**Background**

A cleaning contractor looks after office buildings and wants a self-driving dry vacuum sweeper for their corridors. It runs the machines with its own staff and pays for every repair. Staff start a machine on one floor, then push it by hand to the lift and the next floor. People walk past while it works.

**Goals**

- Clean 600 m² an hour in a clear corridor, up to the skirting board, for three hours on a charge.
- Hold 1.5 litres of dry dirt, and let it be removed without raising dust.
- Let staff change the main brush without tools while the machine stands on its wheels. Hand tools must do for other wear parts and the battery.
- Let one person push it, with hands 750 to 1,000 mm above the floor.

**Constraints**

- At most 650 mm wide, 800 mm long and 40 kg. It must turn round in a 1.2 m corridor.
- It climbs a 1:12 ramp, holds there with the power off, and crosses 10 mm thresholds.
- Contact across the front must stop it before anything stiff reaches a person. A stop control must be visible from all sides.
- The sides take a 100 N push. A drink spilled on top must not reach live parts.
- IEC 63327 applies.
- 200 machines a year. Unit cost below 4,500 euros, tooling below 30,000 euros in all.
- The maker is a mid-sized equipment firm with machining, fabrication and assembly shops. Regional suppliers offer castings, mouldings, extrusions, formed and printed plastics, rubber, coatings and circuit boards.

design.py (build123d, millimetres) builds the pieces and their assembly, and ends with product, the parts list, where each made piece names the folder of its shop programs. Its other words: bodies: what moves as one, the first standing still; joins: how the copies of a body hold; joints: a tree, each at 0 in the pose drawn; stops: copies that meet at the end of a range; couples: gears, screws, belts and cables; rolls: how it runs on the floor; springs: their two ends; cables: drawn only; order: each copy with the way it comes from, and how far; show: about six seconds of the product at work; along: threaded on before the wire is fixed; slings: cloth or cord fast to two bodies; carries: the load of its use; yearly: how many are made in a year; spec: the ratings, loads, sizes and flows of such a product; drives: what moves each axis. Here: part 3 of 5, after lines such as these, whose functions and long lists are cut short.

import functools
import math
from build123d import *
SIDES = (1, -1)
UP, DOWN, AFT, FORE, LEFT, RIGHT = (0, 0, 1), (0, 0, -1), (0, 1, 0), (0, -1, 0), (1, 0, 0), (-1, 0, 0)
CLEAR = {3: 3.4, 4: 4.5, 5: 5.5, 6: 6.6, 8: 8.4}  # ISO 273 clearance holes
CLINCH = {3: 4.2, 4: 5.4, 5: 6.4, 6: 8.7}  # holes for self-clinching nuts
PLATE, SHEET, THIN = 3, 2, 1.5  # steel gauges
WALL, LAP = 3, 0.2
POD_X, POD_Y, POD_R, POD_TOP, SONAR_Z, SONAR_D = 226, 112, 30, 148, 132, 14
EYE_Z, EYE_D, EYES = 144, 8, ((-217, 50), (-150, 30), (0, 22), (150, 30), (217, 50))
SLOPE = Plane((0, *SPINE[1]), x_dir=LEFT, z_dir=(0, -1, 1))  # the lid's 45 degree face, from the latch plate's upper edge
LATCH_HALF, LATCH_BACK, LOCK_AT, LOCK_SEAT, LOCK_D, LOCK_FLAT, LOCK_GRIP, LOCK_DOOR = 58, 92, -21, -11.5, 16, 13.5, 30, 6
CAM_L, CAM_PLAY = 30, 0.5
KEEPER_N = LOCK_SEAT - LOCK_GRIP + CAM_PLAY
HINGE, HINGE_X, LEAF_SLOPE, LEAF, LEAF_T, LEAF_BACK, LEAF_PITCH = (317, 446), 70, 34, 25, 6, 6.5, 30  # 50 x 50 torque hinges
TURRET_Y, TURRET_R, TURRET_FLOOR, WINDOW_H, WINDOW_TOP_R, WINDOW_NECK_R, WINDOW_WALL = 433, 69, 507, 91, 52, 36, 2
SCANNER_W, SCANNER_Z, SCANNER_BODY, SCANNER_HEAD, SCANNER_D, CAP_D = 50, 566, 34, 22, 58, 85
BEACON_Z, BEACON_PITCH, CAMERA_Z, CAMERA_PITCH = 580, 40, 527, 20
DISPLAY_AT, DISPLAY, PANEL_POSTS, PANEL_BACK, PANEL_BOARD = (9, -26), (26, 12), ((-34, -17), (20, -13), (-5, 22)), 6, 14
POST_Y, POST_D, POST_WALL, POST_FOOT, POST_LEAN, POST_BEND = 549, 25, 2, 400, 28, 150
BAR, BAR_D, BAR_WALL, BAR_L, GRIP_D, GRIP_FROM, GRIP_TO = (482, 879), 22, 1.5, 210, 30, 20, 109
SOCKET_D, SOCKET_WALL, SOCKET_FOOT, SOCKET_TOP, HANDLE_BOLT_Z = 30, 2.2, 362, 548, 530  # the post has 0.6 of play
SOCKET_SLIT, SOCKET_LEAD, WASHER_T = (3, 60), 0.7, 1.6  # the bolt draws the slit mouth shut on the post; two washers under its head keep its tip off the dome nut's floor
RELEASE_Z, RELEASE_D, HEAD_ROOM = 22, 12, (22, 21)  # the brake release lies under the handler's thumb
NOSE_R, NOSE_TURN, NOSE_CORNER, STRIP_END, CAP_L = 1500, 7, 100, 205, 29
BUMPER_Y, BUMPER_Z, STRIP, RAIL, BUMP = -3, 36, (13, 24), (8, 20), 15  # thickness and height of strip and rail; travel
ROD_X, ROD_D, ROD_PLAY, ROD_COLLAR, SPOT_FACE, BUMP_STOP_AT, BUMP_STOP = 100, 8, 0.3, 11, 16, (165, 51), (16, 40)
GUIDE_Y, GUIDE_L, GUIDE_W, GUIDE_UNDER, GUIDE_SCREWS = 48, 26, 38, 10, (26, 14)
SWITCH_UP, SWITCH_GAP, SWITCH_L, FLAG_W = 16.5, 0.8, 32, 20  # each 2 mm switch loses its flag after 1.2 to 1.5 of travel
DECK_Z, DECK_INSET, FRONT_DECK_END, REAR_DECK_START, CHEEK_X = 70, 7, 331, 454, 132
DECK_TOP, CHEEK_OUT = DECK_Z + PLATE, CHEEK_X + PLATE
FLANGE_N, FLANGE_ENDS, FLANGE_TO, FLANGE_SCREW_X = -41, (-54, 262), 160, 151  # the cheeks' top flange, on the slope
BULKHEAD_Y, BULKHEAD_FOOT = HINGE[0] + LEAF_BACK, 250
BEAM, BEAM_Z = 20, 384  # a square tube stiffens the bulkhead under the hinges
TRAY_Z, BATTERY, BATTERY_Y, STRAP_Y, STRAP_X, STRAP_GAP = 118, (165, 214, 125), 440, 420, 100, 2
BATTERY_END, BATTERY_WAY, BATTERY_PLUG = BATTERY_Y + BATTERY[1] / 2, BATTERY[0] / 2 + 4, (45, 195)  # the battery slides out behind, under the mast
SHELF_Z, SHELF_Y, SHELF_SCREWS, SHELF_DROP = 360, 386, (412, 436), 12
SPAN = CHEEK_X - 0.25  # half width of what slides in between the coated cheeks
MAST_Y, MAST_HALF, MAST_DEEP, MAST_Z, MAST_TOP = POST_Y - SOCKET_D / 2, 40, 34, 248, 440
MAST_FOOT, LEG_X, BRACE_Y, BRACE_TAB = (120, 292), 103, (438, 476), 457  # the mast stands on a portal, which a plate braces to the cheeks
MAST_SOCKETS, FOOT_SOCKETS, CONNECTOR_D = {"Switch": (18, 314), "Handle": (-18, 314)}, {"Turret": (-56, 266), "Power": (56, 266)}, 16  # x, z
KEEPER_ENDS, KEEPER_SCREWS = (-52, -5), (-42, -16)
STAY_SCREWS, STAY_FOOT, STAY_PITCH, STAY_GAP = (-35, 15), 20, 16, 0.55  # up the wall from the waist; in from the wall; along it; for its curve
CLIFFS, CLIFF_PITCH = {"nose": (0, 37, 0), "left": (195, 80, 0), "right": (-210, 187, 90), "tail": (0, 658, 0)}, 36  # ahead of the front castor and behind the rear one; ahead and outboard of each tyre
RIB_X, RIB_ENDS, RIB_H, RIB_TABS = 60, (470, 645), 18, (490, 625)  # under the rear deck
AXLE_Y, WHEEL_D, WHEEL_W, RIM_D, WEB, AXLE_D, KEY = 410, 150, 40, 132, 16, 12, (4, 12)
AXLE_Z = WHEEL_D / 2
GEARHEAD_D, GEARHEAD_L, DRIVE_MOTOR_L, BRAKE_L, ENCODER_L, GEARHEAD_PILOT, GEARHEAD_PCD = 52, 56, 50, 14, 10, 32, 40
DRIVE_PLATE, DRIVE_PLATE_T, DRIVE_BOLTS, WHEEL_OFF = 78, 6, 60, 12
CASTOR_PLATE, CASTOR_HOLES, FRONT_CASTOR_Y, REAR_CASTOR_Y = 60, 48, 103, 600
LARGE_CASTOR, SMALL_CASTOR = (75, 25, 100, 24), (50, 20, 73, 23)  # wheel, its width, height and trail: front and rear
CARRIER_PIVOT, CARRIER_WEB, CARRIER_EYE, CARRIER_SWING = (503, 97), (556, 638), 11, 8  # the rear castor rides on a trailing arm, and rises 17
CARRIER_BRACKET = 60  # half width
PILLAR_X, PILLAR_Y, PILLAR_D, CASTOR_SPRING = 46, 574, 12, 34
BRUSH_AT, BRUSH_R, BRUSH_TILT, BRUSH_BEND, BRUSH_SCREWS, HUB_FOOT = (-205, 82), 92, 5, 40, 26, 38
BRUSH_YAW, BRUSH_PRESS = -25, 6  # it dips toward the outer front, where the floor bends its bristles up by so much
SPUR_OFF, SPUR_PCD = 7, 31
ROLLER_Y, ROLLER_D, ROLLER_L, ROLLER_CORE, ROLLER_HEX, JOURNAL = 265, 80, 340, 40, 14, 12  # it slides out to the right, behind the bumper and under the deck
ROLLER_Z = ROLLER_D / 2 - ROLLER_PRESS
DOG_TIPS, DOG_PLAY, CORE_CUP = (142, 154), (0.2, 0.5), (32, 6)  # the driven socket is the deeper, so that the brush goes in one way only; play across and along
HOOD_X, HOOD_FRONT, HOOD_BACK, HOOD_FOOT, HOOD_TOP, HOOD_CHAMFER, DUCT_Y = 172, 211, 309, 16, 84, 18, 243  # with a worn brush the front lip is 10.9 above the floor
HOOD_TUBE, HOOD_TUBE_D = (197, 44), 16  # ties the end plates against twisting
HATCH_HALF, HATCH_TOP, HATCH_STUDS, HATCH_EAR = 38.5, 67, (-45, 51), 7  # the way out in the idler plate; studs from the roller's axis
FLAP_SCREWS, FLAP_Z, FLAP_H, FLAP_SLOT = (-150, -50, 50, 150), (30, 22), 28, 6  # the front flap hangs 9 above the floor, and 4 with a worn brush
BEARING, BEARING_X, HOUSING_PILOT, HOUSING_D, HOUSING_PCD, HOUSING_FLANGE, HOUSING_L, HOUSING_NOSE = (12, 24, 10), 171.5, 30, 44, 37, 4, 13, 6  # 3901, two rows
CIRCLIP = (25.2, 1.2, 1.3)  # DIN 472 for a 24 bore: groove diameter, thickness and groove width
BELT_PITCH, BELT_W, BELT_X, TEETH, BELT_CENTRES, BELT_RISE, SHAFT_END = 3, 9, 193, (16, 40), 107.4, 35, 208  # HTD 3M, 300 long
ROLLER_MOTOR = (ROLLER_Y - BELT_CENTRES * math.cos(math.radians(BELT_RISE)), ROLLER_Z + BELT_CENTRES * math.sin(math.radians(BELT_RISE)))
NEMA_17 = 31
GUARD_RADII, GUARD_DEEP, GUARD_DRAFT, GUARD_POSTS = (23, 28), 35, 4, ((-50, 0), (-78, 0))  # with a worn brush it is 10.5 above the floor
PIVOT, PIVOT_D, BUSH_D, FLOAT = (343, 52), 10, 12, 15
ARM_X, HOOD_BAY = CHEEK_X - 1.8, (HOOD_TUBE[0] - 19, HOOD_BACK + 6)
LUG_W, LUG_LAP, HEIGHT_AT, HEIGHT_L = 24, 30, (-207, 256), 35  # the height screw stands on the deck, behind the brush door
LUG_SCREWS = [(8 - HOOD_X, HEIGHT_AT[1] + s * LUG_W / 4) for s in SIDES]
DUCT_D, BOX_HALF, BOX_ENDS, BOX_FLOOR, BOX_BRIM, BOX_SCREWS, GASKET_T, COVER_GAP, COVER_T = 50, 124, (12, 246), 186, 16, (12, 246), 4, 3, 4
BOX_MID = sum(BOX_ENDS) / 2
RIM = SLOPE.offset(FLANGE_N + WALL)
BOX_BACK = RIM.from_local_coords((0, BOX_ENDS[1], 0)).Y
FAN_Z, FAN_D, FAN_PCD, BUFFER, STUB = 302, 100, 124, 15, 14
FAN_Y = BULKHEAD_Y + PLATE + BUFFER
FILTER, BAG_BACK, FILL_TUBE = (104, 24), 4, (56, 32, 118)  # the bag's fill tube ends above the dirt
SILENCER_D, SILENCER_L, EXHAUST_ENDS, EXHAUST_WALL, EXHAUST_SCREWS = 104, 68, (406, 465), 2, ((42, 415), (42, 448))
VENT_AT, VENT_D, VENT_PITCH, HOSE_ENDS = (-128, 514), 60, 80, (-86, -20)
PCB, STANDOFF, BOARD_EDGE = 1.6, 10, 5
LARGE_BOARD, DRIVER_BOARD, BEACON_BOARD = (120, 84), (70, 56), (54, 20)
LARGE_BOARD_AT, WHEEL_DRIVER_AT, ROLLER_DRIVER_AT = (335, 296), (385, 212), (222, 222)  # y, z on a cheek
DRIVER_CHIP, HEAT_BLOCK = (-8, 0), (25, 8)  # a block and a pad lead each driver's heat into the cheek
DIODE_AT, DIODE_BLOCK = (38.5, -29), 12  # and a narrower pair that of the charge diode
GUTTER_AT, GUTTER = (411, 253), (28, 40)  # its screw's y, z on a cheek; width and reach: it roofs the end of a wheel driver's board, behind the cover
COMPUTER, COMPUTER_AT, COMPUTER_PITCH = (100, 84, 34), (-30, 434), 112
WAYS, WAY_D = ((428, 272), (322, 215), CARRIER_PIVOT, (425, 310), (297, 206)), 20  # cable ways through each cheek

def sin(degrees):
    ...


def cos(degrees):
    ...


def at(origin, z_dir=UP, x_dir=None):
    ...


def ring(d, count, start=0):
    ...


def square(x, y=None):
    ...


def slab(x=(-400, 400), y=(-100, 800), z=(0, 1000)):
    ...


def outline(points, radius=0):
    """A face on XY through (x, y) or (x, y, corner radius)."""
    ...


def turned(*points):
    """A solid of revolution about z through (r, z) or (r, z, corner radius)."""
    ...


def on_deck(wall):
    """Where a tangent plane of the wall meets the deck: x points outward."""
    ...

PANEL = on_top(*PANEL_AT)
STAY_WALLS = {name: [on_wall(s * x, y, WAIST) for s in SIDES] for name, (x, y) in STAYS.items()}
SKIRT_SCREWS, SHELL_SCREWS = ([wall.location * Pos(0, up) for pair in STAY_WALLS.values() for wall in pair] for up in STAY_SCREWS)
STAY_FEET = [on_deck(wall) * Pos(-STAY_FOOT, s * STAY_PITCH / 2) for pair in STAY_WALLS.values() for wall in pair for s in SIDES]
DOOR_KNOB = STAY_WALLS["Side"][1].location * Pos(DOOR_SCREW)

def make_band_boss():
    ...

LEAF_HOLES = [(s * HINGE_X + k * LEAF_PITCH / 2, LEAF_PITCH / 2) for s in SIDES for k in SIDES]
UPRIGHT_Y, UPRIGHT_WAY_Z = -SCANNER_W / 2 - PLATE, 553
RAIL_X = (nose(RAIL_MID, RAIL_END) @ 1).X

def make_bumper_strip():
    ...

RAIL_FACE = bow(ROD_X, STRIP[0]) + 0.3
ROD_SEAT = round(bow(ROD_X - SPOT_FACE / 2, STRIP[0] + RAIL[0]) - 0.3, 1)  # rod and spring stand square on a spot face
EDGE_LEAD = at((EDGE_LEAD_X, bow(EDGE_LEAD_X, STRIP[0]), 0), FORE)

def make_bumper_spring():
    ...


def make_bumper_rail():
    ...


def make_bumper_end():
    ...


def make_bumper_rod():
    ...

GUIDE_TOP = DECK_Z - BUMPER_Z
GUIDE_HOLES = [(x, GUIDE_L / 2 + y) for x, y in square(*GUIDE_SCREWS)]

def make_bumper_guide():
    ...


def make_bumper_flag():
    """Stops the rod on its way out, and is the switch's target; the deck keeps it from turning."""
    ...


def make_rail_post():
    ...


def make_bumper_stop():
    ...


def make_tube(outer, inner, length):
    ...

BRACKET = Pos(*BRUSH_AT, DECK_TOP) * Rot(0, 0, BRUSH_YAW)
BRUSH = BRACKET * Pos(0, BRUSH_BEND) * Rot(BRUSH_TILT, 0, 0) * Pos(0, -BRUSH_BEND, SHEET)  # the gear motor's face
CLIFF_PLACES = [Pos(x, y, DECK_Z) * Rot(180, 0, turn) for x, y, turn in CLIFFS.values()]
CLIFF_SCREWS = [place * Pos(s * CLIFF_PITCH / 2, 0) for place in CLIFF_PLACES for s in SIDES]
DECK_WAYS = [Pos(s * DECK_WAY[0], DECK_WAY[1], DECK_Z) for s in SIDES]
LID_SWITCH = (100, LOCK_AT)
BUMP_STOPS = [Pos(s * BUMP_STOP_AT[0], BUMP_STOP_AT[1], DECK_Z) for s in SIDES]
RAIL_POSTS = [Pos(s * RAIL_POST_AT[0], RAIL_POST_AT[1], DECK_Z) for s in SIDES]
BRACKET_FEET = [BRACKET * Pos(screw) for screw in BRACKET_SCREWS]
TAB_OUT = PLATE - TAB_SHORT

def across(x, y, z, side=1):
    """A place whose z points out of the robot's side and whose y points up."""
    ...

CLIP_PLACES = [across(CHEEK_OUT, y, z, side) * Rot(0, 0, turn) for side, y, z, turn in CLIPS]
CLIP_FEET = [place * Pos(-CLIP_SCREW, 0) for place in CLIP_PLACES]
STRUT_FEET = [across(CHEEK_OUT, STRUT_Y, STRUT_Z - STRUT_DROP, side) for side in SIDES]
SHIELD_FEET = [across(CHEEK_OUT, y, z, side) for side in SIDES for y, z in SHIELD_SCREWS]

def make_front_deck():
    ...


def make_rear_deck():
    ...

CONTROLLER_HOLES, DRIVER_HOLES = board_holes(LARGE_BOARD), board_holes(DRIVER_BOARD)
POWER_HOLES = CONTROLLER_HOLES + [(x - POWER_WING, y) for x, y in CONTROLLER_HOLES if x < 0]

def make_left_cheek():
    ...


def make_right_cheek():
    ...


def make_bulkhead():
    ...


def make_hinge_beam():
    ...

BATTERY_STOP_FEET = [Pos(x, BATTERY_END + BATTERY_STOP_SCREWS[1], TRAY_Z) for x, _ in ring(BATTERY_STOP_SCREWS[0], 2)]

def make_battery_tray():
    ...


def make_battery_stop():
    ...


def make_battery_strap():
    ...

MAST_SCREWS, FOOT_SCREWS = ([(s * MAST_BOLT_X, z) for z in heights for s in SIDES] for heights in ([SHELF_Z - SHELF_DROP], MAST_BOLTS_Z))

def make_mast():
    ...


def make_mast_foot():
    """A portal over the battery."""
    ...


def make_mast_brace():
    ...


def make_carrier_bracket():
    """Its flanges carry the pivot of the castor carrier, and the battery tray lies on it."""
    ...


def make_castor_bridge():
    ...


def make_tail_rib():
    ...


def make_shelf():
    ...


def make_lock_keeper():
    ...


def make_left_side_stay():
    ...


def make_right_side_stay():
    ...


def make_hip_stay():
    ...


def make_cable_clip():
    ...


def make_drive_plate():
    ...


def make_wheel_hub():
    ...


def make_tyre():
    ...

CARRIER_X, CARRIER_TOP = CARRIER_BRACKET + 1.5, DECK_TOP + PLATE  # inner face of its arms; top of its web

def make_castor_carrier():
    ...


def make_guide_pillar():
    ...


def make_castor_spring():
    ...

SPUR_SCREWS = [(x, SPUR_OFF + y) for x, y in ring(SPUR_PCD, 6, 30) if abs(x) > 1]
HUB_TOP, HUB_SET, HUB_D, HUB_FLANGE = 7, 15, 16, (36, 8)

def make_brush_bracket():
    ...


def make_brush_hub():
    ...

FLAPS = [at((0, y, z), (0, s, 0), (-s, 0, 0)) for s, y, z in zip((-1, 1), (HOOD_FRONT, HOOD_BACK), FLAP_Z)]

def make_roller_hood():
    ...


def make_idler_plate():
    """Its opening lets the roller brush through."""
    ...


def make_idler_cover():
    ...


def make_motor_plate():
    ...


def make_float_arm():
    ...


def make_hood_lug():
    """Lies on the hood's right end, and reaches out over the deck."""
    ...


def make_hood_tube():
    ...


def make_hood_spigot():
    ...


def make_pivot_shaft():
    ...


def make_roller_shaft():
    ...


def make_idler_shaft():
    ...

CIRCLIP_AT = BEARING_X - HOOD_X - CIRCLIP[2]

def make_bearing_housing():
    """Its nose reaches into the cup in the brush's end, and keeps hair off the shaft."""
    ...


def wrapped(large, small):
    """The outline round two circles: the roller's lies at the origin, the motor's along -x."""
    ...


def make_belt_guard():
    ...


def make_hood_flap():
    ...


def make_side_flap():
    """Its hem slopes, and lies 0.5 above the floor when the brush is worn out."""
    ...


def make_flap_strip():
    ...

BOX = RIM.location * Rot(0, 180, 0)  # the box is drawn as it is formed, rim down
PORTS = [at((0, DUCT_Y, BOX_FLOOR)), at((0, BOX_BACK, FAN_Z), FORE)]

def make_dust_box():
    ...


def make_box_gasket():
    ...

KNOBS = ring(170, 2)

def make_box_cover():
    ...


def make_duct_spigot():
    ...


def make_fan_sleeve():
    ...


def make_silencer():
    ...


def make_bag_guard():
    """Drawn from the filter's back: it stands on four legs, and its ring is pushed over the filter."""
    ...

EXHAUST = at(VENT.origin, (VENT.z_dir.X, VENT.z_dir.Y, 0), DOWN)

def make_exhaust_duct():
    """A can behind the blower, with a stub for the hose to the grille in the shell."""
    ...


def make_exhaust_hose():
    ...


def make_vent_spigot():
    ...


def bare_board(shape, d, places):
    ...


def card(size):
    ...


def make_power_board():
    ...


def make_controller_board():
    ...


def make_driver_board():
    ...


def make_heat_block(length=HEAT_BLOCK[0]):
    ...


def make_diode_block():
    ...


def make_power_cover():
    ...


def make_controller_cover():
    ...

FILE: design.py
def make_driver_gutter():
    """It falls outward between two rims, so that a spill runs off past the board."""
    half, reach = GUTTER[0] / 2, GUTTER[1]
    with BuildPart() as gutter:
        extrude(Plane.YZ * outline([(5, 0), (5, 2), (-4.5, 2), (-7.5, reach), (-9.5, reach), (-6.5, 0)]), half, both=True)
        for x in (-half, half - 2):
            extrude(Plane.YZ.offset(x) * outline([(-1.5, 0), (-4.5, reach), (-9.5, reach), (-6.5, 0)]), 2, dir=LEFT)
        Hole(CLEAR[3] / 2)
    return gutter.part


def make_beacon_board():
    return bare_board(card(BEACON_BOARD), 3.2, ring(BEACON_PITCH, 2))


def make_panel_board():
    return bare_board(outline([(-42, -24), (0, -36), (52, -36), (52, 42), (4, 42), (-42, -12)], 2), 3.2, PANEL_POSTS)


# ---------------------------------------------------------------- bought parts, to their sizes


def hexagon(flats, z0, z1):
    return Solid.extrude(Pos(0, 0, z0) * outline(ring(flats / cos(30), 6)), (0, 0, z1 - z0))


def rod(d, z0, z1, x=0, y=0):
    return Solid.make_cylinder(d / 2, z1 - z0, Plane((x, y, z0)))


def block(wide, deep, z0, z1):
    return slab((-wide / 2, wide / 2), (-deep / 2, deep / 2), (z0, z1))


def unit(solids, hollows=()):
    with BuildPart() as part:
        for solid in solids:
            add(solid)
        if hollows:
            add(list(hollows), mode=Mode.SUBTRACT)
    return part.part


@functools.cache
def make_button_screw(d, length):
    head, high, key = {3: (5.7, 1.65, 2), 4: (7.6, 2.2, 2.5), 5: (9.5, 2.75, 3), 6: (10.5, 3.3, 4)}[d]  # ISO 7380
    return unit([rod(d, -length, 0), turned((0, 0), (head / 2, 0), (head / 2, high, 0.85 * high), (0, high))], [hexagon(key, 0.4 * high, high)])


def make_countersunk_screw(d, length):
    return unit([turned((0, 0), (1.12 * d, 0), (d / 2, -0.62 * d), (d / 2, -length), (0, -length))], [hexagon((d + 1) / 2, -1.8, 0)])  # ISO 10642


def make_bolt(length):
    return unit([rod(6, -length, 0), hexagon(10, 0, 4)])  # ISO 4017 M6


def make_dome_nut():
    return unit([hexagon(10, 0, 4.8), turned((0, 4.8), (4.75, 4.8), (4.75, 12, 4.5), (0, 12))], [rod(6, 0, 7.2)])  # DIN 1587 M6


def make_knurled_nut():
    return unit([turned((3, 0), (6, 0), (6, 7.8), (12, 7.8), (12, 13.8), (3, 13.8))])  # DIN 466 M6


def make_thumb_screw(d, length):
    head, high = 4 * d, {4: 3.5, 6: 5}[d]  # DIN 653
    return unit([rod(d, -length, 0), turned((0, 0), (head / 2, 0), (head / 2, high, 0.6), (0, high))], [rod(1.2, 0, high, x, y) for x, y in ring(head + 0.6, 24)])


def make_circlip():
    return unit([rod(CIRCLIP[0], 0, CIRCLIP[1])], [rod(20.4, 0, CIRCLIP[1]), slab((-2.5, 2.5), (0, 20), (0, CIRCLIP[1]))])


def make_tapping_screw(d, length):
    return unit([turned((0, -length), (0.1 * d, -length), (d / 2, 0.8 * d - length), (d / 2, 0), (0.94 * d, 0), (0.94 * d, 0.75 * d, 0.4 * d), (0, 0.75 * d))],
                [block(d, 0.7, 0.3 * d, d), block(0.7, d, 0.3 * d, d)])


def make_set_screw(d, length):
    return unit([rod(d, -length, 0)], [hexagon(d / 2, -2, 0)])


def make_insert(d, length):
    return unit([rod(d + 1, -length, 0)], [rod(d, -length, 0)])


def make_lock_nut(d):
    flats, body, high = {4: (7, 3.2, 5), 6: (10, 5.2, 7), 8: (13, 6.8, 9.2)}[d]  # ISO 10511
    return unit([hexagon(flats, 0, body), rod(0.94 * flats, body, high)], [rod(d, 0, high)])


def make_thumb_nut():
    flutes = [rod(2.6, 0, 9.5, x, y) for x, y in ring(17.3, 10)]
    return unit([turned((2, 0), (4, 0), (4, 6), (8, 6), (8, 9.5, 1), (2, 9.5))], flutes)  # DIN 466 M4


def make_knob():
    return unit([turned((0, 0), (6, 0), (6, 10, 3), (12.5, 11, 2), (12.5, 17, 3), (0, 17))], [rod(4, 0, 8)])


def make_shoulder_screw():
    return unit([rod(16, 0, 7), rod(PIVOT_D - 0.02, -10, 0), rod(8, -23, -10)], [hexagon(5, 3, 7)])  # ISO 7379 10 x 10


def make_socket():
    return unit([rod(CONNECTOR_D, -14, 9), rod(20, 0, 2)], [rod(12, 3, 9)])


def make_plug():
    return unit([turned((0, 2), (9.5, 2), (9.5, 16), (8.5, 16), (8.5, 32), (6, 42), (0, 42))], [rod(CONNECTOR_D, 2, 9.5)])


def make_thermal_pad(length=HEAT_BLOCK[0]):
    return unit([block(length, HEAT_BLOCK[0], 0, 2.5)])


def make_flanged_bush():
    return unit([rod(BUSH_D, -6, 0), rod(18, 0, 1)], [rod(PIVOT_D + 0.1, -6, 1)])


def make_grommet():
    return unit([rod(WAY_D, 0, PLATE), rod(WAY_D + 3, -2, 0), rod(WAY_D + 3, PLATE, PLATE + 2)], [rod(WAY_D - 4, -2, PLATE + 2)])


def make_standoff(length):
    return unit([hexagon(5.5, 0, length), rod(3, -6, 0)], [rod(3, length - 7, length)])


def make_clinch_nut(d):
    body, high = {3: (6.3, 1.5), 4: (7.9, 2), 5: (8.7, 2), 6: (11, 4)}[d]
    return unit([rod(body, 0, high), rod(CLINCH[d], -0.9, 0)], [rod(d, -0.9, high)])


def make_battery_pad():
    return unit([block(150, 25, 0, 3)])


def make_key():
    return unit([Solid.extrude(Plane.YZ * outline([(x / 2 * KEY[0], y / 2 * KEY[1]) for x, y in ((-1, -1), (1, -1), (1, 1), (-1, 1))], 1.9), (KEY[0], 0, 0))])


KEY_SEAT = Pos(AXLE_D / 2 - 2.5, 0, WHEEL_OFF + WEB / 2)


def make_gearhead():
    return unit([rod(GEARHEAD_D, -GEARHEAD_L, 0), rod(GEARHEAD_PILOT - 0.04, 0, 3)], [rod(15.1, -24, 3), *(rod(5, -10, 0, x, y) for x, y in ring(GEARHEAD_PCD, 4))])


def make_wheel_motor():
    back = -GEARHEAD_L - DRIVE_MOTOR_L
    return unit([rod(GEARHEAD_D - 1, back, -GEARHEAD_L), rod(44, back - BRAKE_L, back), rod(40, back - BRAKE_L - ENCODER_L, back - BRAKE_L)])  # motor, brake, encoder


def make_wheel_shaft():
    end = WHEEL_OFF + WEB - 0.5
    return unit([rod(15, -24, WHEEL_OFF), rod(AXLE_D - 0.02, WHEEL_OFF, end)], [rod(5, end - 13, end), KEY_SEAT * make_key()])


def castor_axle(d, wide, high, trail):
    return Pos(0, trail, d / 2 - high) * Rot(0, 90, 0)


def make_castor_plate():
    return unit([Solid.extrude(card((CASTOR_PLATE, CASTOR_PLATE)), (0, 0, -2)), rod(36, -5.9, -2), rod(8, -12.2, 0), rod(12, -14, -12.2)], [rod(6.4, -2, 0, x, y) for x, y in square(CASTOR_HOLES)])


def make_castor_fork(d, wide, high, trail):
    axle, out, foot = castor_axle(d, wide, high, trail), wide / 2 + 4.5, d / 2 - high - 8
    side = Plane.YZ.offset(-out) * outline([(-20, -10), (20, -10), (trail + 10, foot, 6), (trail - 6, foot, 6), (-20, -16)])
    legs = unit([Solid.extrude(side, (2 * out, 0, 0)), rod(40, -10, -6)], [block(wide + 5, 90, -high, -12), rod(8.2, -14, 0)])
    return unit([legs, axle * rod(6, -out - 0.5, out + 0.5), axle * hexagon(10, out, out + 3.5), axle * hexagon(10, -out - 3.5, -out)])


def make_castor_wheel(d, wide, high, trail):
    half = [(3.1, wide / 2 + 2.3), (7, wide / 2 + 2.3), (7, wide / 2), (d / 2, wide / 2, 3)]
    return unit([castor_axle(d, wide, high, trail) * turned(*half, *((r, -z, *rest) for r, z, *rest in half[::-1]))])


def make_brush_motor():
    return unit([rod(37, 0, 24, 0, SPUR_OFF), rod(34.5, 24, 55, 0, SPUR_OFF), rod(12, -6, 0)], [rod(6.1, -6, 10), *(rod(3, 0, 5, x, y) for x, y in SPUR_SCREWS)])


def make_brush_shaft():
    return unit([rod(5.98, -21, 10)], [slab(y=(-4, -2.5), z=(-21, -9))])


def make_side_brush():

    def floor(y):
        return HUB_FOOT - (BRUSH.position.Z + y * sin(BRUSH_TILT)) / cos(BRUSH_TILT)

    def tuft(turn):
        tip = max(floor(-BRUSH_R) - BRUSH_PRESS, floor(BRUSH_R * sin(turn) - 6.5 * abs(cos(turn))))
        ends = ((22, -10, 3, 4), (BRUSH_R, tip, 13, 1.5))
        return Solid.make_loft([Plane.YZ.offset(r) * Pos(0, z + high / 2) * Wire.make_rect(wide, high) for r, z, wide, high in ends]).rotate(Axis.Z, turn)

    return unit([turned((0, 0), (24, 0), (24, -12, 1.5), (0, -12)), [tuft(turn) for turn in range(0, 360, 12)]], [rod(CLEAR[4], -12, 0, x, y) for x, y in ring(BRUSH_SCREWS, 2)])


TUFTS, TUFT_W, TUFT_ROWS, TUFT_SWEEP = 13, 4, (42, 222), 2.5


def make_roller_brush():
    """Two rows of tufts in a chevron: its ends lead, and sweep the dirt to the middle. Each end has a cup and a hexagon socket."""
    reach, step, ends = math.sqrt(ROLLER_D**2 - TUFT_W**2) / 2, ROLLER_L / TUFTS, (ROLLER_L / 2, ROLLER_L / 2 + PLATE)
    tufts = [Rot(0, 0, turn - TUFT_SWEEP * abs(k)) * slab((ROLLER_CORE / 2 - 1, reach), (-TUFT_W / 2, TUFT_W / 2), ((k - 0.42) * step, (k + 0.42) * step))
             for turn in TUFT_ROWS for k in range(-(TUFTS // 2), TUFTS // 2 + 1)]
    sockets = [place * hollow for place, tip in zip((Location(), Pos(0, 0, -PLATE) * Rot(0, 180, 0)), DOG_TIPS)
               for hollow in (hexagon(ROLLER_HEX + DOG_PLAY[0], tip - DOG_PLAY[1], HOOD_X), rod(CORE_CUP[0], ends[0] - CORE_CUP[1], HOOD_X))]
    return unit([rod(ROLLER_CORE, -ends[1], ends[0]), tufts], sockets)


def make_roller_motor():
    return unit([block(42, 42, -83, 0) & rod(54, -83, 0), rod(22, 0, 2)], [rod(8.1, -40, 2), *(rod(3, -6, 0, x, y) for x, y in square(NEMA_17))])


def make_roller_rotor():
    return unit([rod(8, -40, 28)], [slab(y=(3.5, 5), z=(5, 28))])


def tip_radius(teeth):
    return teeth * BELT_PITCH / (2 * math.pi) - 0.38


def pulley(teeth, bore, hub, set_at, extra=()):
    grooves = [rod(1.8, -5.5, 5.5, x, y) for x, y in ring(2 * tip_radius(teeth) - 0.6, teeth)]
    rim = unit([rod(2 * tip_radius(teeth), -5.5, 5.5)], grooves)
    return unit([rim, rod(hub, set_at - 4.5, set_at + 4.5), *extra], [rod(bore, -20, 20), at((0, 0, set_at), AFT) * rod(4, 0, hub)])


def make_motor_pulley():
    return pulley(TEETH[0], 8, 18, -10, [rod(20, 5.5, 6.5), rod(20, -6.5, -5.5)])


def make_roller_pulley():
    return pulley(TEETH[1], JOURNAL, 26, 10)


def make_belt():
    with BuildPart() as belt:
        for out, mode in ((1.2, Mode.ADD), (0, Mode.SUBTRACT)):
            extrude(wrapped(tip_radius(TEETH[1]) + out, tip_radius(TEETH[0]) + out), BELT_W / 2, both=True, mode=mode)
    return belt.part


def make_bellows():
    high, r = BOX_FLOOR - WALL - HOOD_TOP - 4, DUCT_D / 2 - 0.7
    folds = [(r, 0), *((r + 7 * (k % 2), 8 + (high - 22) * k / 6) for k in range(7)), (r, high)]
    return unit([turned(*folds, *((x + 1.5, z) for x, z in folds[::-1]))])


def make_dust_bag():
    side = Plane.YZ.offset(-110) * outline([(-112, 53), (-50, 0), (38, 0), (38, 34), (BAG_BACK, 36, 4), (BAG_BACK, 168)], 9)
    inner, (wide, deep, high) = Face(side.outer_wire().offset_2d(-0.8)), FILL_TUBE
    tube, bore = (slab((t - wide / 2, wide / 2 - t), (BAG_BACK - deep + t, 50), (0, high)) for t in (0, 0.8))
    return unit([Solid.extrude(side, (220, 0, 0))], [Solid.extrude(Pos(0.8, 0, 0) * inner, (218.4, 0, 0)) - (tube - bore), rod(DUCT_D - 0.2, -1, 3)])


def make_filter():
    return unit([rod(FILTER[0], 0, FILTER[1])], [rod(DUCT_D - 0.2, 0, 19), *(Pos(x, 0) * block(3, 2 * math.sqrt(46**2 - x * x), 21, 24) for x in range(-40, 41, 8))])


def make_blower():
    ears = [Rot(0, 0, a) * Pos(FAN_PCD / 2 - 6, 0) * block(28, 16, 0, 3) for a in (90, 210, 330)]
    return unit([rod(DUCT_D - 0.2, -27, 0), rod(FAN_D, 0, 30), rod(62, 30, 75), *ears],
                [turned((0, -27), (23, -27), (23, 2), (48, 2), (48, 28), (4.05, 28), (4.05, 60), (0, 60)), *(rod(14, 27, 30, x, y) for x, y in ring(80, 10)), *(rod(CLEAR[4], 0, 3, x, y) for x, y in ring(FAN_PCD, 3, 90))])


def make_impeller():
    return unit([rod(90, 22, 24), rod(8, 18, 60), *(Rot(0, 0, a) * Pos(29, 0) * Rot(0, 0, 50) * block(34, 1, 5, 22) for a in range(0, 360, 45))])


def make_buffer():
    return unit([rod(BUFFER, 0, BUFFER), rod(4, -10, BUFFER + 10)])


def make_battery():
    """Its plug, its fuse and its pull lie on the rear face."""
    case, end, (x, z) = block(*BATTERY[:2], 0, BATTERY[2]), BATTERY[1] / 2, (BATTERY_PLUG[0], BATTERY_PLUG[1] - TRAY_Z)
    pull = slab((-65, 20), (end, end + 26), (z - 5, z + 5)) - slab((-59, 14), (end, end + 20), (z - 5, z + 5))
    return unit([case.fillet(4, case.edges()), pull, Pos(x, end + 10) * block(26, 20, z - 8, z + 8), Pos(x, end + 5, -32) * block(24, 10, z - 5, z + 5)])


def make_computer():
    fins = [Pos(x, 0) * block(4, COMPUTER[1], COMPUTER[2] - 7, COMPUTER[2]) for x in range(-44, 45, 8)]
    return unit([block(*COMPUTER[:2], 0, COMPUTER[2]), block(COMPUTER_PITCH + 12, 30, 0, 2)], [*fins, *(rod(CLEAR[4], 0, 2, x, y) for x, y in ring(COMPUTER_PITCH, 2))])

def make_scanner():
    taps = [at((x, -SCANNER_W / 2, BEACON_Z - SCANNER_Z), AFT) * rod(3, 0, 6) for x, _ in ring(BEACON_PITCH, 2)]
    return unit([block(SCANNER_W, SCANNER_W, 0, SCANNER_BODY - 6), rod(SCANNER_D, SCANNER_BODY - 6, SCANNER_BODY + SCANNER_HEAD)], taps)


def make_camera():
    return unit([block(28, 26, 0, 12), turned((0, 12), (10, 12), (10, 30), (8, 30), (7, 28), (0, 29))], [rod(3, 0, 6, x, y) for x, y in ring(CAMERA_PITCH, 2)])


def make_distance_sensor():
    return unit([rod(EYE_D - 0.1, -4.2, 0), block(18, 12, -12.2, -4.2)], [rod(5, -1, 0)])


def make_sonar():
    return unit([rod(SONAR_D - 0.1, -14, 0.5)])


def make_cliff_sensor():
    return unit([block(26, 14, 0, 8), block(CLIFF_PITCH + 8, 10, 0, 2)], [rod(CLEAR[3], 0, 2, x, y) for x, y in ring(CLIFF_PITCH, 2)] + [rod(6, 7, 8, x, y) for x, y in ring(12, 2)])


SWITCH_IN = GUIDE_L - SWITCH_GAP  # from its face to its lock nut


def make_bump_switch():
    return unit([rod(8, 0, SWITCH_L), hexagon(13, SWITCH_IN, SWITCH_IN + 4)])


def hinge_leaf(barrel):
    face = LEAF_T - LEAF_BACK
    sink = turned((0, -LEAF_BACK), (2.65, -LEAF_BACK), (2.65, face - 2.65), (5.3, face), (0, face))
    return unit([slab((-LEAF, LEAF), (LEAF_BACK + 0.3, LEAF), (-LEAF_BACK, face)), slab((LEAF - barrel, LEAF), (0, LEAF), (-LEAF_BACK, face)),
                 Plane.YZ * rod(2 * LEAF_BACK, LEAF - barrel, LEAF)], [Pos(s * LEAF_PITCH / 2, LEAF_PITCH / 2) * sink for s in SIDES])


def make_fixed_leaf():
    return unit([hinge_leaf(31)], [Plane.YZ * rod(6, -LEAF, LEAF)])


def make_lid_leaf():
    return unit([hinge_leaf(18.8), Plane.YZ * rod(6, 0.5 - LEAF, LEAF - 0.5)])


def make_lock_barrel():
    return unit([rod(LOCK_D, -LOCK_GRIP, 0) & block(LOCK_FLAT, 20, -LOCK_GRIP, 0), turned((0, 0), (9.5, 0), (9.5, 2, 1.2), (0, 2))], [rod(11, -LOCK_GRIP, 2)])


def make_lock_plug():
    return unit([rod(10.9, -LOCK_GRIP - 0.1, 2), block(6, 6, -LOCK_GRIP - 2, 0)], [block(1.6, 6.5, -7, 2), rod(4, -LOCK_GRIP - 2, -9)])


def make_lock_cam():
    return unit([Solid.extrude(outline([(-6.5, -CAM_L, 3), (6.5, -CAM_L, 3), (6.5, 6.5), (-6.5, 6.5)], 6), (0, 0, -2))], [block(6, 6, -2, 0)])


def make_stop_button():
    return unit([rod(22, -47, 0), rod(29.5, 0, 11)], [rod(18.3, 4, 11)])


def make_stop_head():
    return unit([turned((0, 9.5), (9, 9.5), (9, 20), (15, 20, 1.5), (15, 39, 9.5), (0, 39))])


def make_main_switch():
    return unit([rod(20, -22, 0), rod(23, 0, 2), Rot(12, 0, 0) * rod(16, 0, 4.5)])


def make_release_switch():
    return unit([rod(RELEASE_D, -17, 0), turned((0, 0), (7, 0), (7, 1.5, 1), (0, 1.5)), turned((0, 1), (4.5, 1), (4.5, 3.5, 1), (0, 3.5))])


def make_charge_socket():
    return unit([rod(12, -18, 0), rod(15, 0, 2)], [make_tube(5.7, 2.5, 11).moved(Pos(0, 0, -9)), rod(5.7, 0, 2)])


def make_panel_nut(d, flats, high):
    return unit([hexagon(flats, -high, 0)], [rod(d, -high, 0)])


def make_grip():
    r, length, bore = GRIP_D / 2, GRIP_TO - GRIP_FROM, BAR_L / 2 - GRIP_FROM
    return unit([turned((BAR_D / 2 - 0.4, 0), (r, 0, 1.5), (r, length, 4), (0, length), (0, bore), (BAR_D / 2 - 0.4, bore))])


# ---------------------------------------------------------------- places

OVER = Rot(180, 0, 0)


def pair(x, y, z):
    return [across(x, y, z, side) for side in SIDES]


def spread(places, points=((0, 0),), z=0):
    return [place * Pos(x, y, z) for place in places for x, y in points]


DRIVES, HOUSINGS = pair(CHEEK_OUT, AXLE_Y, AXLE_Z), [across(HOOD_X, ROLLER_Y, ROLLER_Z), across(HOOD_X + PLATE, ROLLER_Y, ROLLER_Z, -1)]
HATCH_PLACES = [across(HOOD_X, ROLLER_Y + y, ROLLER_Z, -1) for y in HATCH_STUDS]
FRONT_CASTOR, REAR_CASTOR = CASTORS = Pos(0, FRONT_CASTOR_Y, LARGE_CASTOR[2]), Pos(0, REAR_CASTOR_Y, SMALL_CASTOR[2])
PILLARS = [Pos(s * PILLAR_X, PILLAR_Y) for s in SIDES]
RODS = [at((s * ROD_X, 0, BUMPER_Z), AFT, RIGHT) for s in SIDES]
GUIDES = [Pos(s * ROD_X, GUIDE_Y, BUMPER_Z) for s in SIDES]
BUMP_SWITCHES = [guide * at((0, SWITCH_IN, SWITCH_UP), FORE, LEFT) for guide in GUIDES]
SOCKETS = {name: at((x, y, z), AFT, RIGHT) for y, sockets in ((MAST_Y, MAST_SOCKETS), (MAST_Y + PLATE, FOOT_SOCKETS)) for name, (x, z) in sockets.items()}
BRUSH_HUB, PULLEY = BRUSH * Pos(0, 0, -HUB_FOOT), across(BELT_X, ROLLER_Y, ROLLER_Z)
MOTOR = across(HOOD_X, *ROLLER_MOTOR) * Rot(0, 0, -BELT_RISE)
PINION, ROLLER, GUARD = MOTOR * Pos(0, 0, BELT_X - HOOD_X), across(0, ROLLER_Y, ROLLER_Z), HOUSINGS[0] * Pos(0, 0, PLATE) * Rot(0, 0, -BELT_RISE)
SET_SCREWS = [BRUSH * at((0, -8.5, -HUB_SET), FORE), PULLEY * at((0, 11, 10), AFT), PINION * at((0, 9.5, -10), AFT)]
BLOWER, COVER = at((0, FAN_Y, FAN_Z), AFT, RIGHT), RIM.location * Pos(0, BOX_MID, COVER_GAP)
LOCK, LID_EYE = SLOPE.location * Pos(0, LOCK_AT, LOCK_SEAT), SLOPE.location * Pos(*LID_SWITCH, KEEPER_N + PLATE)
UPRIGHT, HANDLE, KEYBOARD = at((0, TURRET_Y + UPRIGHT_Y, 0), FORE, LEFT), Pos(0, *BAR), PANEL.location * Pos(0, 0, -PANEL_BOARD - PCB)
POWER, CONTROLLER = pair(CHEEK_OUT + STANDOFF, *LARGE_BOARD_AT)
DRIVERS = [*pair(CHEEK_OUT + STANDOFF, *WHEEL_DRIVER_AT), across(CHEEK_OUT + STANDOFF, *ROLLER_DRIVER_AT)]
BEACON = UPRIGHT * Pos(0, BEACON_Z, STANDOFF)
GUTTERS = pair(CHEEK_OUT, *GUTTER_AT)
BOARD_POSTS = spread([POWER], POWER_HOLES) + spread([CONTROLLER], CONTROLLER_HOLES) + spread(DRIVERS, DRIVER_HOLES)
BEACON_POSTS = spread([BEACON], ring(BEACON_PITCH, 2))
SHELF_SIDES = [place for y in SHELF_SCREWS for place in pair(CHEEK_OUT, y, SHELF_Z - SHELF_DROP)]
SHELF_BACK, COMPUTER_FEET = [at((x, MAST_Y, z), AFT) for x, z in MAST_SCREWS], spread([Pos(*COMPUTER_AT)], ring(COMPUTER_PITCH, 2), SHELF_Z)
MAST_BOLTS = [at((x, MAST_Y + PLATE, z), AFT) for x, z in FOOT_SCREWS]
FIXED_LEAF, HEIGHT_SCREW, HANDLE_BOLT = at((0, *HINGE), FORE, RIGHT), Pos(*HEIGHT_AT, HOOD_TOP), pair(SOCKET_D / 2, POST_Y, HANDLE_BOLT_Z)
HANDLE_WASHERS = [*HANDLE_BOLT, HANDLE_BOLT[0] * Pos(0, 0, WASHER_T)]
NUT_SAG = {20: 0.2, 12: 0.1}  # a panel nut's corners meet the curved wall first


def panel_nut(wall, d):
    return wall.location * Pos(0, 0, -WALL - NUT_SAG[d])


def beneath(places, depth):
    return [place * OVER for place in spread(places, z=-depth)]


def flange(side, alongs):
    return [SLOPE.location * Pos(side * FLANGE_SCREW_X, along, FLANGE_N) for along in alongs]


CHEEKS, STAY_COPIES = ("Left cheek-1", "Right cheek-1"), ("Left side stay-1", "Right side stay-1", "Hip stay-1", "Hip stay-2")
CLINCHED = {  # by thread: the sheet, and where the nuts stand on it
    3: {"Roller hood-1": beneath(spread(FLAPS, [(x, 0) for x in FLAP_SCREWS]) + spread([Location()], LUG_SCREWS, HOOD_TOP), THIN)},
    4: {"Front deck-1": beneath(BRACKET_FEET, PLATE),
        **{copy: beneath(flange(s, (*KEEPER_SCREWS, *BOX_SCREWS, BOX_MID)) + [foot], PLATE) for copy, s, foot in zip(CHEEKS, SIDES, STRUT_FEET)},
        "Bulkhead-1": beneath(spread([BLOWER], ring(FAN_PCD, 3, 90)), BUFFER + PLATE),
        "Battery tray-1": beneath([Pos(s * STRAP_X, STRAP_Y, TRAY_Z) for s in SIDES] + BATTERY_STOP_FEET, SHEET),
        "Shelf-1": beneath(COMPUTER_FEET, PLATE),
        **{copy: beneath(screws + [DOOR_KNOB] * (copy == STAY_COPIES[1]), WALL + STAY_GAP + PLATE) + spread(STAY_FEET[2 * n:2 * n + 2], z=PLATE)
           for n, (copy, *screws) in enumerate(zip(STAY_COPIES, SKIRT_SCREWS, SHELL_SCREWS))}},
    5: {"Bulkhead-1": beneath(spread([FIXED_LEAF], LEAF_HOLES), LEAF_BACK + PLATE)},
    6: {**{copy: beneath(spread([place], square(DRIVE_BOLTS)), PLATE) for copy, place in zip(CHEEKS, DRIVES)}, "Mast-1": beneath(MAST_BOLTS, 2 * PLATE),
        "Shelf-1": beneath(SHELF_SIDES, CHEEK_OUT - SPAN + PLATE) + beneath(SHELF_BACK, 2 * PLATE), "Hood lug-1": [HEIGHT_SCREW * OVER]},
}
NUTS = {d: [(sheet, place) for sheet, places in sheets.items() for place in places] for d, sheets in CLINCHED.items()}


if __name__ == "__main__":
    m3x6, m3x8, m4x8, m4x10, m4x12, m4x20 = (make_button_screw(d, length) for d, length in ((3, 6), (3, 8), (4, 8), (4, 10), (4, 12), (4, 20)))
    m5x12, m6x12, m6x16 = (make_button_screw(d, length) for d, length in ((5, 12), (6, 12), (6, 16)))
    sunk_m4x16, sunk_m5x12, set_m4x6, bolt_m6x12 = make_countersunk_screw(4, 16), make_countersunk_screw(5, 12), make_set_screw(4, 6), make_bolt(12)
    lock_nut, clinch_nut = {d: make_lock_nut(d) for d in (4, 6, 8)}, {d: make_clinch_nut(d) for d in CLINCH}
    st29, st35, st35_long = make_tapping_screw(2.9, 9.5), make_tapping_screw(3.5, 9.5), make_tapping_screw(3.5, 13)
    insert_m4, insert_m5, thumb_nut, cable_clip, bumper_stop = make_insert(4, 6), make_insert(5, 8), make_thumb_nut(), make_cable_clip(), make_bumper_stop()
    hip_stay, stay_shim, grommet, standoff, driver_board = make_hip_stay(), make_tube(9, 4.3, 0.5), make_grommet(), make_standoff(STANDOFF), make_driver_board()
    gearhead, wheel_motor, wheel_shaft, key = make_gearhead(), make_wheel_motor(), make_wheel_shaft(), make_key()
    drive_plate, wheel_hub, tyre, hub_washer = make_drive_plate(), make_wheel_hub(), make_tyre(), make_tube(20, 5.3, 1.2)
    castor_plate, shoulder_screw, guide_pillar, castor_spring = make_castor_plate(), make_shoulder_screw(), make_guide_pillar(), make_castor_spring()
    side_flap, circlip, knob, heat_block, thermal_pad, rail_post = make_side_flap(), make_circlip(), make_knob(), make_heat_block(), make_thermal_pad(), make_rail_post()
    socket, cable_plug, socket_nut, tail_rib, washer = make_socket(), make_plug(), make_panel_nut(CONNECTOR_D, 19, 3), make_tail_rib(), make_tube(12, 6.4, WASHER_T)
    float_arm, flanged_bush, bearing_housing, hood_flap, flap_strip = make_float_arm(), make_flanged_bush(), make_bearing_housing(), make_hood_flap(), make_flap_strip()
    inner_ring, outer_ring = make_tube(17.1, BEARING[0], BEARING[2]), make_tube(BEARING[1], 17.6, BEARING[2])
    duct_spigot, buffer, band_boss, grip = make_duct_spigot(), make_buffer(), make_band_boss(), make_grip()
    bumper_end, bumper_rod, bumper_guide, bumper_spring = make_bumper_end(), make_bumper_rod(), make_bumper_guide(), make_bumper_spring()
    bumper_flag, bump_switch, cliff_sensor, distance_sensor, sonar = make_bumper_flag(), make_bump_switch(), make_cliff_sensor(), make_distance_sensor(), make_sonar()
    fixed_leaf, lid_leaf, guard_post, cover_spacer = make_fixed_leaf(), make_lid_leaf(), make_standoff(GUARD_DEEP), make_tube(10, 4.3, COVER_GAP)
    assembly = Compound(children=[
        Pos(0, 0, DECK_Z) * make_front_deck(),  # Front deck-1
        Pos(0, 0, DECK_Z) * make_rear_deck(),  # Rear deck-1
        Location() * make_left_cheek(),  # Left cheek-1
        Location() * make_right_cheek(),  # Right cheek-1
        Pos(0, BULKHEAD_Y) * make_bulkhead(),  # Bulkhead-1
        Pos(0, BULKHEAD_Y - BEAM / 2, BEAM_Z) * make_hinge_beam(),  # Hinge beam-1
        Pos(0, BATTERY_Y, TRAY_Z) * make_battery_tray(),  # Battery tray-1
        Pos(0, MAST_Y, MAST_Z) * make_mast(),  # Mast-1
        Pos(0, MAST_Y) * make_mast_foot(),  # Mast foot-1
        Pos(0, 0, MAST_Z) * make_mast_brace(),  # Mast brace-1
        Pos(0, MAST_Y, DECK_TOP) * make_carrier_bracket(),  # Carrier bracket-1
        Pos(0, FRONT_CASTOR_Y, DECK_TOP) * make_castor_bridge(),  # Castor bridge-1
        *[across(s * RIB_X, 0, DECK_Z) * tail_rib for s in SIDES],  # Tail rib
        *[place * m6x12 for place in MAST_BOLTS],  # Mast foot screw
        *[place * clinch_nut[3] for sheet, place in NUTS[3]],  # M3 clinch nut
        *[place * clinch_nut[4] for sheet, place in NUTS[4]],  # M4 clinch nut
        *[place * clinch_nut[5] for sheet, place in NUTS[5]],  # M5 clinch nut
        *[place * clinch_nut[6] for sheet, place in NUTS[6]],  # M6 clinch nut
        *[place * cable_clip for place in CLIP_PLACES],  # Cable clip
        *[place * m3x8 for place in spread(CLIP_FEET, z=4)],  # Clip screw
        *[place * grommet for way in WAYS for place in pair(CHEEK_X, *way)],  # Grommet
        *[place * grommet for place in DECK_WAYS],  # Deck grommet
        at((LEG_X, MAST_Y, BATTERY_PLUG[1]), AFT) * grommet,  # Battery grommet-1
        Pos(0, 0, SHELF_Z) * make_shelf(),  # Shelf-1
        *[place * m6x12 for place in SHELF_SIDES],  # Shelf screw
        *[place * m6x12 for place in SHELF_BACK],  # Mast screw
        SLOPE.offset(KEEPER_N).location * make_lock_keeper(),  # Lock keeper-1
        *[place * m4x10 for s in SIDES for place in spread(flange(s, KEEPER_SCREWS), z=PLATE)],  # Keeper screw
        on_deck(STAY_WALLS["Side"][0]) * make_left_side_stay(),  # Left side stay-1
        on_deck(STAY_WALLS["Side"][1]) * make_right_side_stay(),  # Right side stay-1
        *[place * m4x10 for place in spread(STRUT_FEET, z=PLATE)],  # Strut screw
        *[place * stay_shim for place in spread(SKIRT_SCREWS + SHELL_SCREWS, z=-WALL - STAY_GAP)],  # Stay shim
        *[on_deck(wall) * hip_stay for wall in STAY_WALLS["Hip"]],  # Hip stay
        *[place * m4x10 for place in beneath(STAY_FEET, PLATE)],  # Stay screw

        *[place * wheel_motor for place in DRIVES],  # Wheel motor
        *[place * gearhead for place in DRIVES],  # Gearhead
        *[place * wheel_shaft for place in DRIVES],  # Wheel shaft
        *[place * drive_plate for place in DRIVES],  # Drive plate
        *[place * m5x12 for place in spread(DRIVES, ring(GEARHEAD_PCD, 4), DRIVE_PLATE_T)],  # Gearhead screw
        *[place * m6x16 for place in spread(DRIVES, square(DRIVE_BOLTS), DRIVE_PLATE_T)],  # Drive screw
        *[place * KEY_SEAT * key for place in DRIVES],  # Key
        *[place * wheel_hub for place in spread(DRIVES, z=WHEEL_OFF)],  # Wheel hub
        *[place * tyre for place in spread(DRIVES, z=WHEEL_OFF)],  # Tyre
        *[place * hub_washer for place in spread(DRIVES, z=WHEEL_OFF + WEB)],  # Hub washer
        *[place * m5x12 for place in spread(DRIVES, z=WHEEL_OFF + WEB + 1.2)],  # Hub screw

        FRONT_CASTOR * castor_plate,  # Front castor plate-1
        FRONT_CASTOR * make_castor_fork(*LARGE_CASTOR),  # Front castor fork-1
        FRONT_CASTOR * make_castor_wheel(*LARGE_CASTOR),  # Front castor wheel-1
        REAR_CASTOR * castor_plate,  # Castor plate-1
        REAR_CASTOR * make_castor_fork(*SMALL_CASTOR),  # Castor fork-1
        REAR_CASTOR * make_castor_wheel(*SMALL_CASTOR),  # Castor wheel-1
        *[place * OVER * m6x16 for place in spread(CASTORS, square(CASTOR_HOLES), -2)],  # Castor screw
        *[place * lock_nut[6] for place in spread(CASTORS, square(CASTOR_HOLES), PLATE)],  # Castor nut
        Location() * make_castor_carrier(),  # Castor carrier-1
        *[place * OVER * flanged_bush for place in pair(CARRIER_X, *CARRIER_PIVOT)],  # Carrier bush
        *[place * shoulder_screw for place in pair(CARRIER_BRACKET + 10, *CARRIER_PIVOT)],  # Carrier screw
        *[place * OVER * lock_nut[8] for place in pair(CARRIER_BRACKET - PLATE, *CARRIER_PIVOT)],  # Carrier nut
        *[place * guide_pillar for place in spread(PILLARS, z=DECK_TOP)],  # Guide pillar
        *[place * castor_spring for place in spread(PILLARS, z=CARRIER_TOP)],  # Castor spring
        *[place * OVER * lock_nut[8] for place in spread(PILLARS, z=DECK_Z)],  # Pillar nut

        BRACKET * make_brush_bracket(),  # Brush bracket-1
        *[place * m4x8 for place in spread(BRACKET_FEET, z=SHEET)],  # Bracket screw
        BRUSH * make_brush_motor(),  # Brush motor-1
        BRUSH * make_brush_shaft(),  # Brush shaft-1
        *[place * OVER * m3x6 for place in spread([BRUSH], SPUR_SCREWS, -SHEET)],  # Brush motor screw
        BRUSH_HUB * make_brush_hub(),  # Brush hub-1
        BRUSH_HUB * make_side_brush(),  # Side brush-1
        *[place * OVER * m4x20 for place in spread([BRUSH_HUB], ring(BRUSH_SCREWS, 2), -12)],  # Brush screw
        *[place * set_m4x6 for place in SET_SCREWS],  # Set screw

        Pos(0, ROLLER_Y, ROLLER_Z) * make_roller_hood(),  # Roller hood-1
        across(-HOOD_X - PLATE, ROLLER_Y, ROLLER_Z) * make_idler_plate(),  # Idler plate-1
        across(-HOOD_X - 2 * PLATE, ROLLER_Y, ROLLER_Z) * make_idler_cover(),  # Idler cover-1
        *[place * OVER * make_button_screw(4, 16) for place in HATCH_PLACES],  # Idler stud
        *[place * thumb_nut for place in spread(HATCH_PLACES, z=2 * PLATE)],  # Idler thumb nut
        across(-HOOD_X - TAB_OUT, *HOOD_TUBE) * make_hood_tube(),  # Hood tube-1
        HOUSINGS[0] * make_motor_plate(),  # Motor plate-1
        *[across(s * (ARM_X - PLATE / 2), *PIVOT) * float_arm for s in SIDES],  # Float arm
        Pos(0, DUCT_Y, HOOD_TOP) * make_hood_spigot(),  # Hood spigot-1
        *[place * flanged_bush for place in pair(ARM_X, *PIVOT)],  # Pivot bush
        across(0, *PIVOT) * make_pivot_shaft(),  # Pivot shaft-1
        *[place * bolt_m6x12 for place in pair(CHEEK_OUT, *PIVOT)],  # Pivot bolt
        HEIGHT_SCREW * make_hood_lug(),  # Hood lug-1
        *[Pos(x, y, HOOD_TOP + PLATE) * m3x8 for x, y in LUG_SCREWS],  # Lug screw
        Pos(*HEIGHT_AT, DECK_TOP + HEIGHT_L) * make_thumb_screw(6, HEIGHT_L),  # Height screw-1
        HEIGHT_SCREW * Pos(0, 0, PLATE) * make_knurled_nut(),  # Height nut-1
        *[place * bearing_housing for place in HOUSINGS],  # Bearing housing
        *[place * m3x8 for place in spread(HOUSINGS, ring(HOUSING_PCD, 3, 90), PLATE + HOUSING_FLANGE)],  # Housing screw
        *[place * inner_ring for place in spread(HOUSINGS, z=BEARING_X - HOOD_X)],  # Bearing inner ring
        *[place * outer_ring for place in spread(HOUSINGS, z=BEARING_X - HOOD_X)],  # Bearing outer ring
        ROLLER * make_roller_shaft(),  # Roller shaft-1
        HOUSINGS[1] * Pos(0, 0, -HOOD_X) * make_idler_shaft(),  # Idler shaft-1
        *[place * circlip for place in spread(HOUSINGS, z=CIRCLIP_AT)],  # Circlip
        ROLLER * make_roller_brush(),  # Roller brush-1
        PULLEY * make_roller_pulley(),  # Roller pulley-1
        MOTOR * make_roller_motor(),  # Roller motor-1
        MOTOR * make_roller_rotor(),  # Roller rotor-1
        *[place * m3x8 for place in spread([MOTOR], square(NEMA_17), PLATE)],  # Roller motor screw
        PINION * make_motor_pulley(),  # Motor pulley-1
        PULLEY * Rot(0, 0, -BELT_RISE) * make_belt(),  # Belt-1
        *[place * guard_post for place in spread([GUARD], GUARD_POSTS)],  # Guard post
        GUARD * make_belt_guard(),  # Belt guard-1
        *[place * m3x6 for place in spread([GUARD], GUARD_POSTS, GUARD_DEEP + THIN)],  # Guard screw
        *[place * hood_flap for place in FLAPS],  # Hood flap
        *[place * flap_strip for place in spread(FLAPS, z=SHEET)],  # Flap strip
        *[place * Pos(x, 0, SHEET + THIN) * m3x8 for place in FLAPS for x in FLAP_SCREWS],  # Flap screw
        *[across(x - SHEET, ROLLER_Y, ROLLER_Z) * side_flap for x in (HOOD_X, -HOOD_X - 2 * PLATE)],  # Side flap

        Pos(0, DUCT_Y, HOOD_TOP + 2) * make_bellows(),  # Bellows-1
        BOX * make_dust_box(),  # Dust box-1
        *[place * m4x10 for s in SIDES for place in spread(flange(s, BOX_SCREWS), z=WALL)],  # Box screw
        *[place * duct_spigot for place in PORTS],  # Duct spigot
        Pos(0, DUCT_Y, BOX_FLOOR + WALL) * make_dust_bag(),  # Dust bag-1
        PORTS[1] * Pos(0, 0, WALL) * make_filter(),  # Filter-1
        at((0, BOX_BACK - WALL, FAN_Z), FORE, LEFT) * make_bag_guard(),  # Bag guard-1
        COVER * Pos(0, 0, -COVER_GAP) * make_box_gasket(),  # Box gasket-1
        *[place * cover_spacer for place in spread([COVER], ring(2 * FLANGE_SCREW_X, 2), -COVER_GAP)],  # Cover spacer
        COVER * make_box_cover(),  # Box cover-1
        *[place * m4x20 for s in SIDES for place in beneath(flange(s, [BOX_MID]), PLATE + 2)],  # Cover stud
        *[place * thumb_nut for place in spread([COVER], ring(2 * FLANGE_SCREW_X, 2), COVER_T)],  # Thumb nut
        *[place * knob for place in spread([COVER], KNOBS, COVER_T)],  # Cover knob
        *[place * OVER * m4x10 for place in spread([COVER], KNOBS)],  # Knob screw
        at((0, BOX_BACK + WALL + 1, FAN_Z), AFT) * make_fan_sleeve(),  # Fan sleeve-1
        BLOWER * make_blower(),  # Blower-1
        BLOWER * make_impeller(),  # Impeller-1
        *[place * buffer for place in spread([BLOWER], ring(FAN_PCD, 3, 90), -BUFFER)],  # Fan mount
        *[place * lock_nut[4] for place in spread([BLOWER], ring(FAN_PCD, 3, 90), 3)],  # Fan nut
        BLOWER * Pos(0, 0, 12) * make_silencer(),  # Silencer-1
        Location() * make_exhaust_duct(),  # Exhaust duct-1
        *[Pos(x, y, SHELF_Z) * st35_long for x, y in EXHAUST_SCREWS],  # Exhaust screw
        EXHAUST * Pos(0, 0, HOSE_ENDS[0]) * make_exhaust_hose(),  # Exhaust hose-1
        Location() * make_vent_spigot(),  # Vent spigot-1

        Pos(0, BATTERY_Y, TRAY_Z) * make_battery(),  # Battery-1
        Pos(0, STRAP_Y, TRAY_Z) * make_battery_strap(),  # Battery strap-1
        *[Pos(s * STRAP_X, STRAP_Y, TRAY_Z + PLATE) * m4x8 for s in SIDES],  # Strap screw
        Pos(0, STRAP_Y, TRAY_Z + BATTERY[2] + STRAP_GAP) * OVER * make_battery_pad(),  # Battery pad-1
        Pos(0, BATTERY_END, TRAY_Z) * make_battery_stop(),  # Battery stop-1
        *[place * make_thumb_screw(4, 10) for place in spread(BATTERY_STOP_FEET, z=PLATE)],  # Battery stop screw
        Pos(*COMPUTER_AT, SHELF_Z) * make_computer(),  # Computer-1
        *[place * m4x8 for place in spread(COMPUTER_FEET, z=2)],  # Computer screw
        POWER * make_power_board(),  # Power board-1
        CONTROLLER * make_controller_board(),  # Controller board-1
        *[place * driver_board for place in DRIVERS],  # Driver board
        *[place * heat_block for place in spread(DRIVERS, [DRIVER_CHIP], -STANDOFF)],  # Heat block
        *[place * thermal_pad for place in spread(DRIVERS, [DRIVER_CHIP], HEAT_BLOCK[1] - STANDOFF)],  # Thermal pad
        POWER * Pos(*DIODE_AT, -STANDOFF) * make_diode_block(),  # Diode block-1
        POWER * Pos(*DIODE_AT, HEAT_BLOCK[1] - STANDOFF) * make_thermal_pad(DIODE_BLOCK),  # Diode thermal pad-1
        across(CHEEK_OUT + LAP / 2, 0, 0) * make_power_cover(),  # Power cover-1
        across(CHEEK_OUT + LAP / 2, 0, 0, -1) * make_controller_cover(),  # Controller cover-1
        *[place * m3x8 for place in spread(SHIELD_FEET, z=THIN + 1.5 * LAP)],  # Board cover screw
        *[place * make_driver_gutter() for place in GUTTERS],  # Driver gutter
        *[place * m3x6 for place in spread(GUTTERS, z=2)],  # Gutter screw
        SOCKETS["Turret"] * socket,  # Turret connector-1
        SOCKETS["Switch"] * socket,  # Switch connector-1
        SOCKETS["Handle"] * socket,  # Handle connector-1
        SOCKETS["Power"] * socket,  # Power connector-1
        *[place * socket_nut for place in spread(SOCKETS.values(), z=-PLATE)],  # Connector nut
        SOCKETS["Turret"] * cable_plug,  # Turret plug-1
        SOCKETS["Switch"] * cable_plug,  # Switch plug-1
        SOCKETS["Handle"] * cable_plug,  # Handle plug-1
        SOCKETS["Power"] * cable_plug,  # Power plug-1
        *[place * standoff for place in spread(BOARD_POSTS, z=-STANDOFF)],  # Standoff
        *[place * m3x6 for place in spread(BOARD_POSTS, z=PCB)],  # Board screw
        *[place * cliff_sensor for place in CLIFF_PLACES],  # Cliff sensor

        *[place * m3x6 for place in spread(CLIFF_SCREWS, z=2)],  # Cliff screw
        LID_EYE * cliff_sensor,  # Lid sensor-1
        *[place * m3x6 for place in spread([LID_EYE], ring(CLIFF_PITCH, 2), 2)],  # Lid sensor screw

        Pos(0, 0, BUMPER_Z) * make_bumper_rail(),  # Bumper rail-1
        Pos(0, 0, BUMPER_Z) * make_bumper_strip(),  # Bumper strip-1
        Pos(0, 0, BUMPER_Z) * EDGE_LEAD * Pos(0, 0, -10.3) * make_tube(5.3, 3.1, 10),  # Edge bush-1
        *[at((s * RAIL_X, STRIP_END, BUMPER_Z), (0, 0, s), (s, 0, 0)) * bumper_end for s in SIDES],  # Bumper end
        *[place * bumper_rod for place in spread(RODS, z=ROD_SEAT)],  # Bumper rod
        *[place * OVER * sunk_m4x16 for place in spread(RODS, z=RAIL_FACE)],  # Rail screw
        *[place * bumper_flag for place in spread(RODS, z=GUIDE_Y + GUIDE_L)],  # Bumper flag
        *[place * m4x10 for place in spread(RODS, z=GUIDE_Y + GUIDE_L + SHEET)],  # Rod screw
        *[place * bumper_spring for place in spread(RODS, z=ROD_SEAT)],  # Bumper spring
        *[place * bumper_guide for place in GUIDES],  # Bumper guide
        *[place * m4x12 for place in spread(GUIDES, GUIDE_HOLES, GUIDE_TOP + PLATE)],  # Guide screw
        *[place * bump_switch for place in BUMP_SWITCHES],  # Bump switch
        *[place * bumper_stop for place in BUMP_STOPS],  # Bumper stop
        *[place * m6x12 for place in spread(BUMP_STOPS, z=PLATE)],  # Bumper stop screw
        *[place * rail_post for place in RAIL_POSTS],  # Rail post
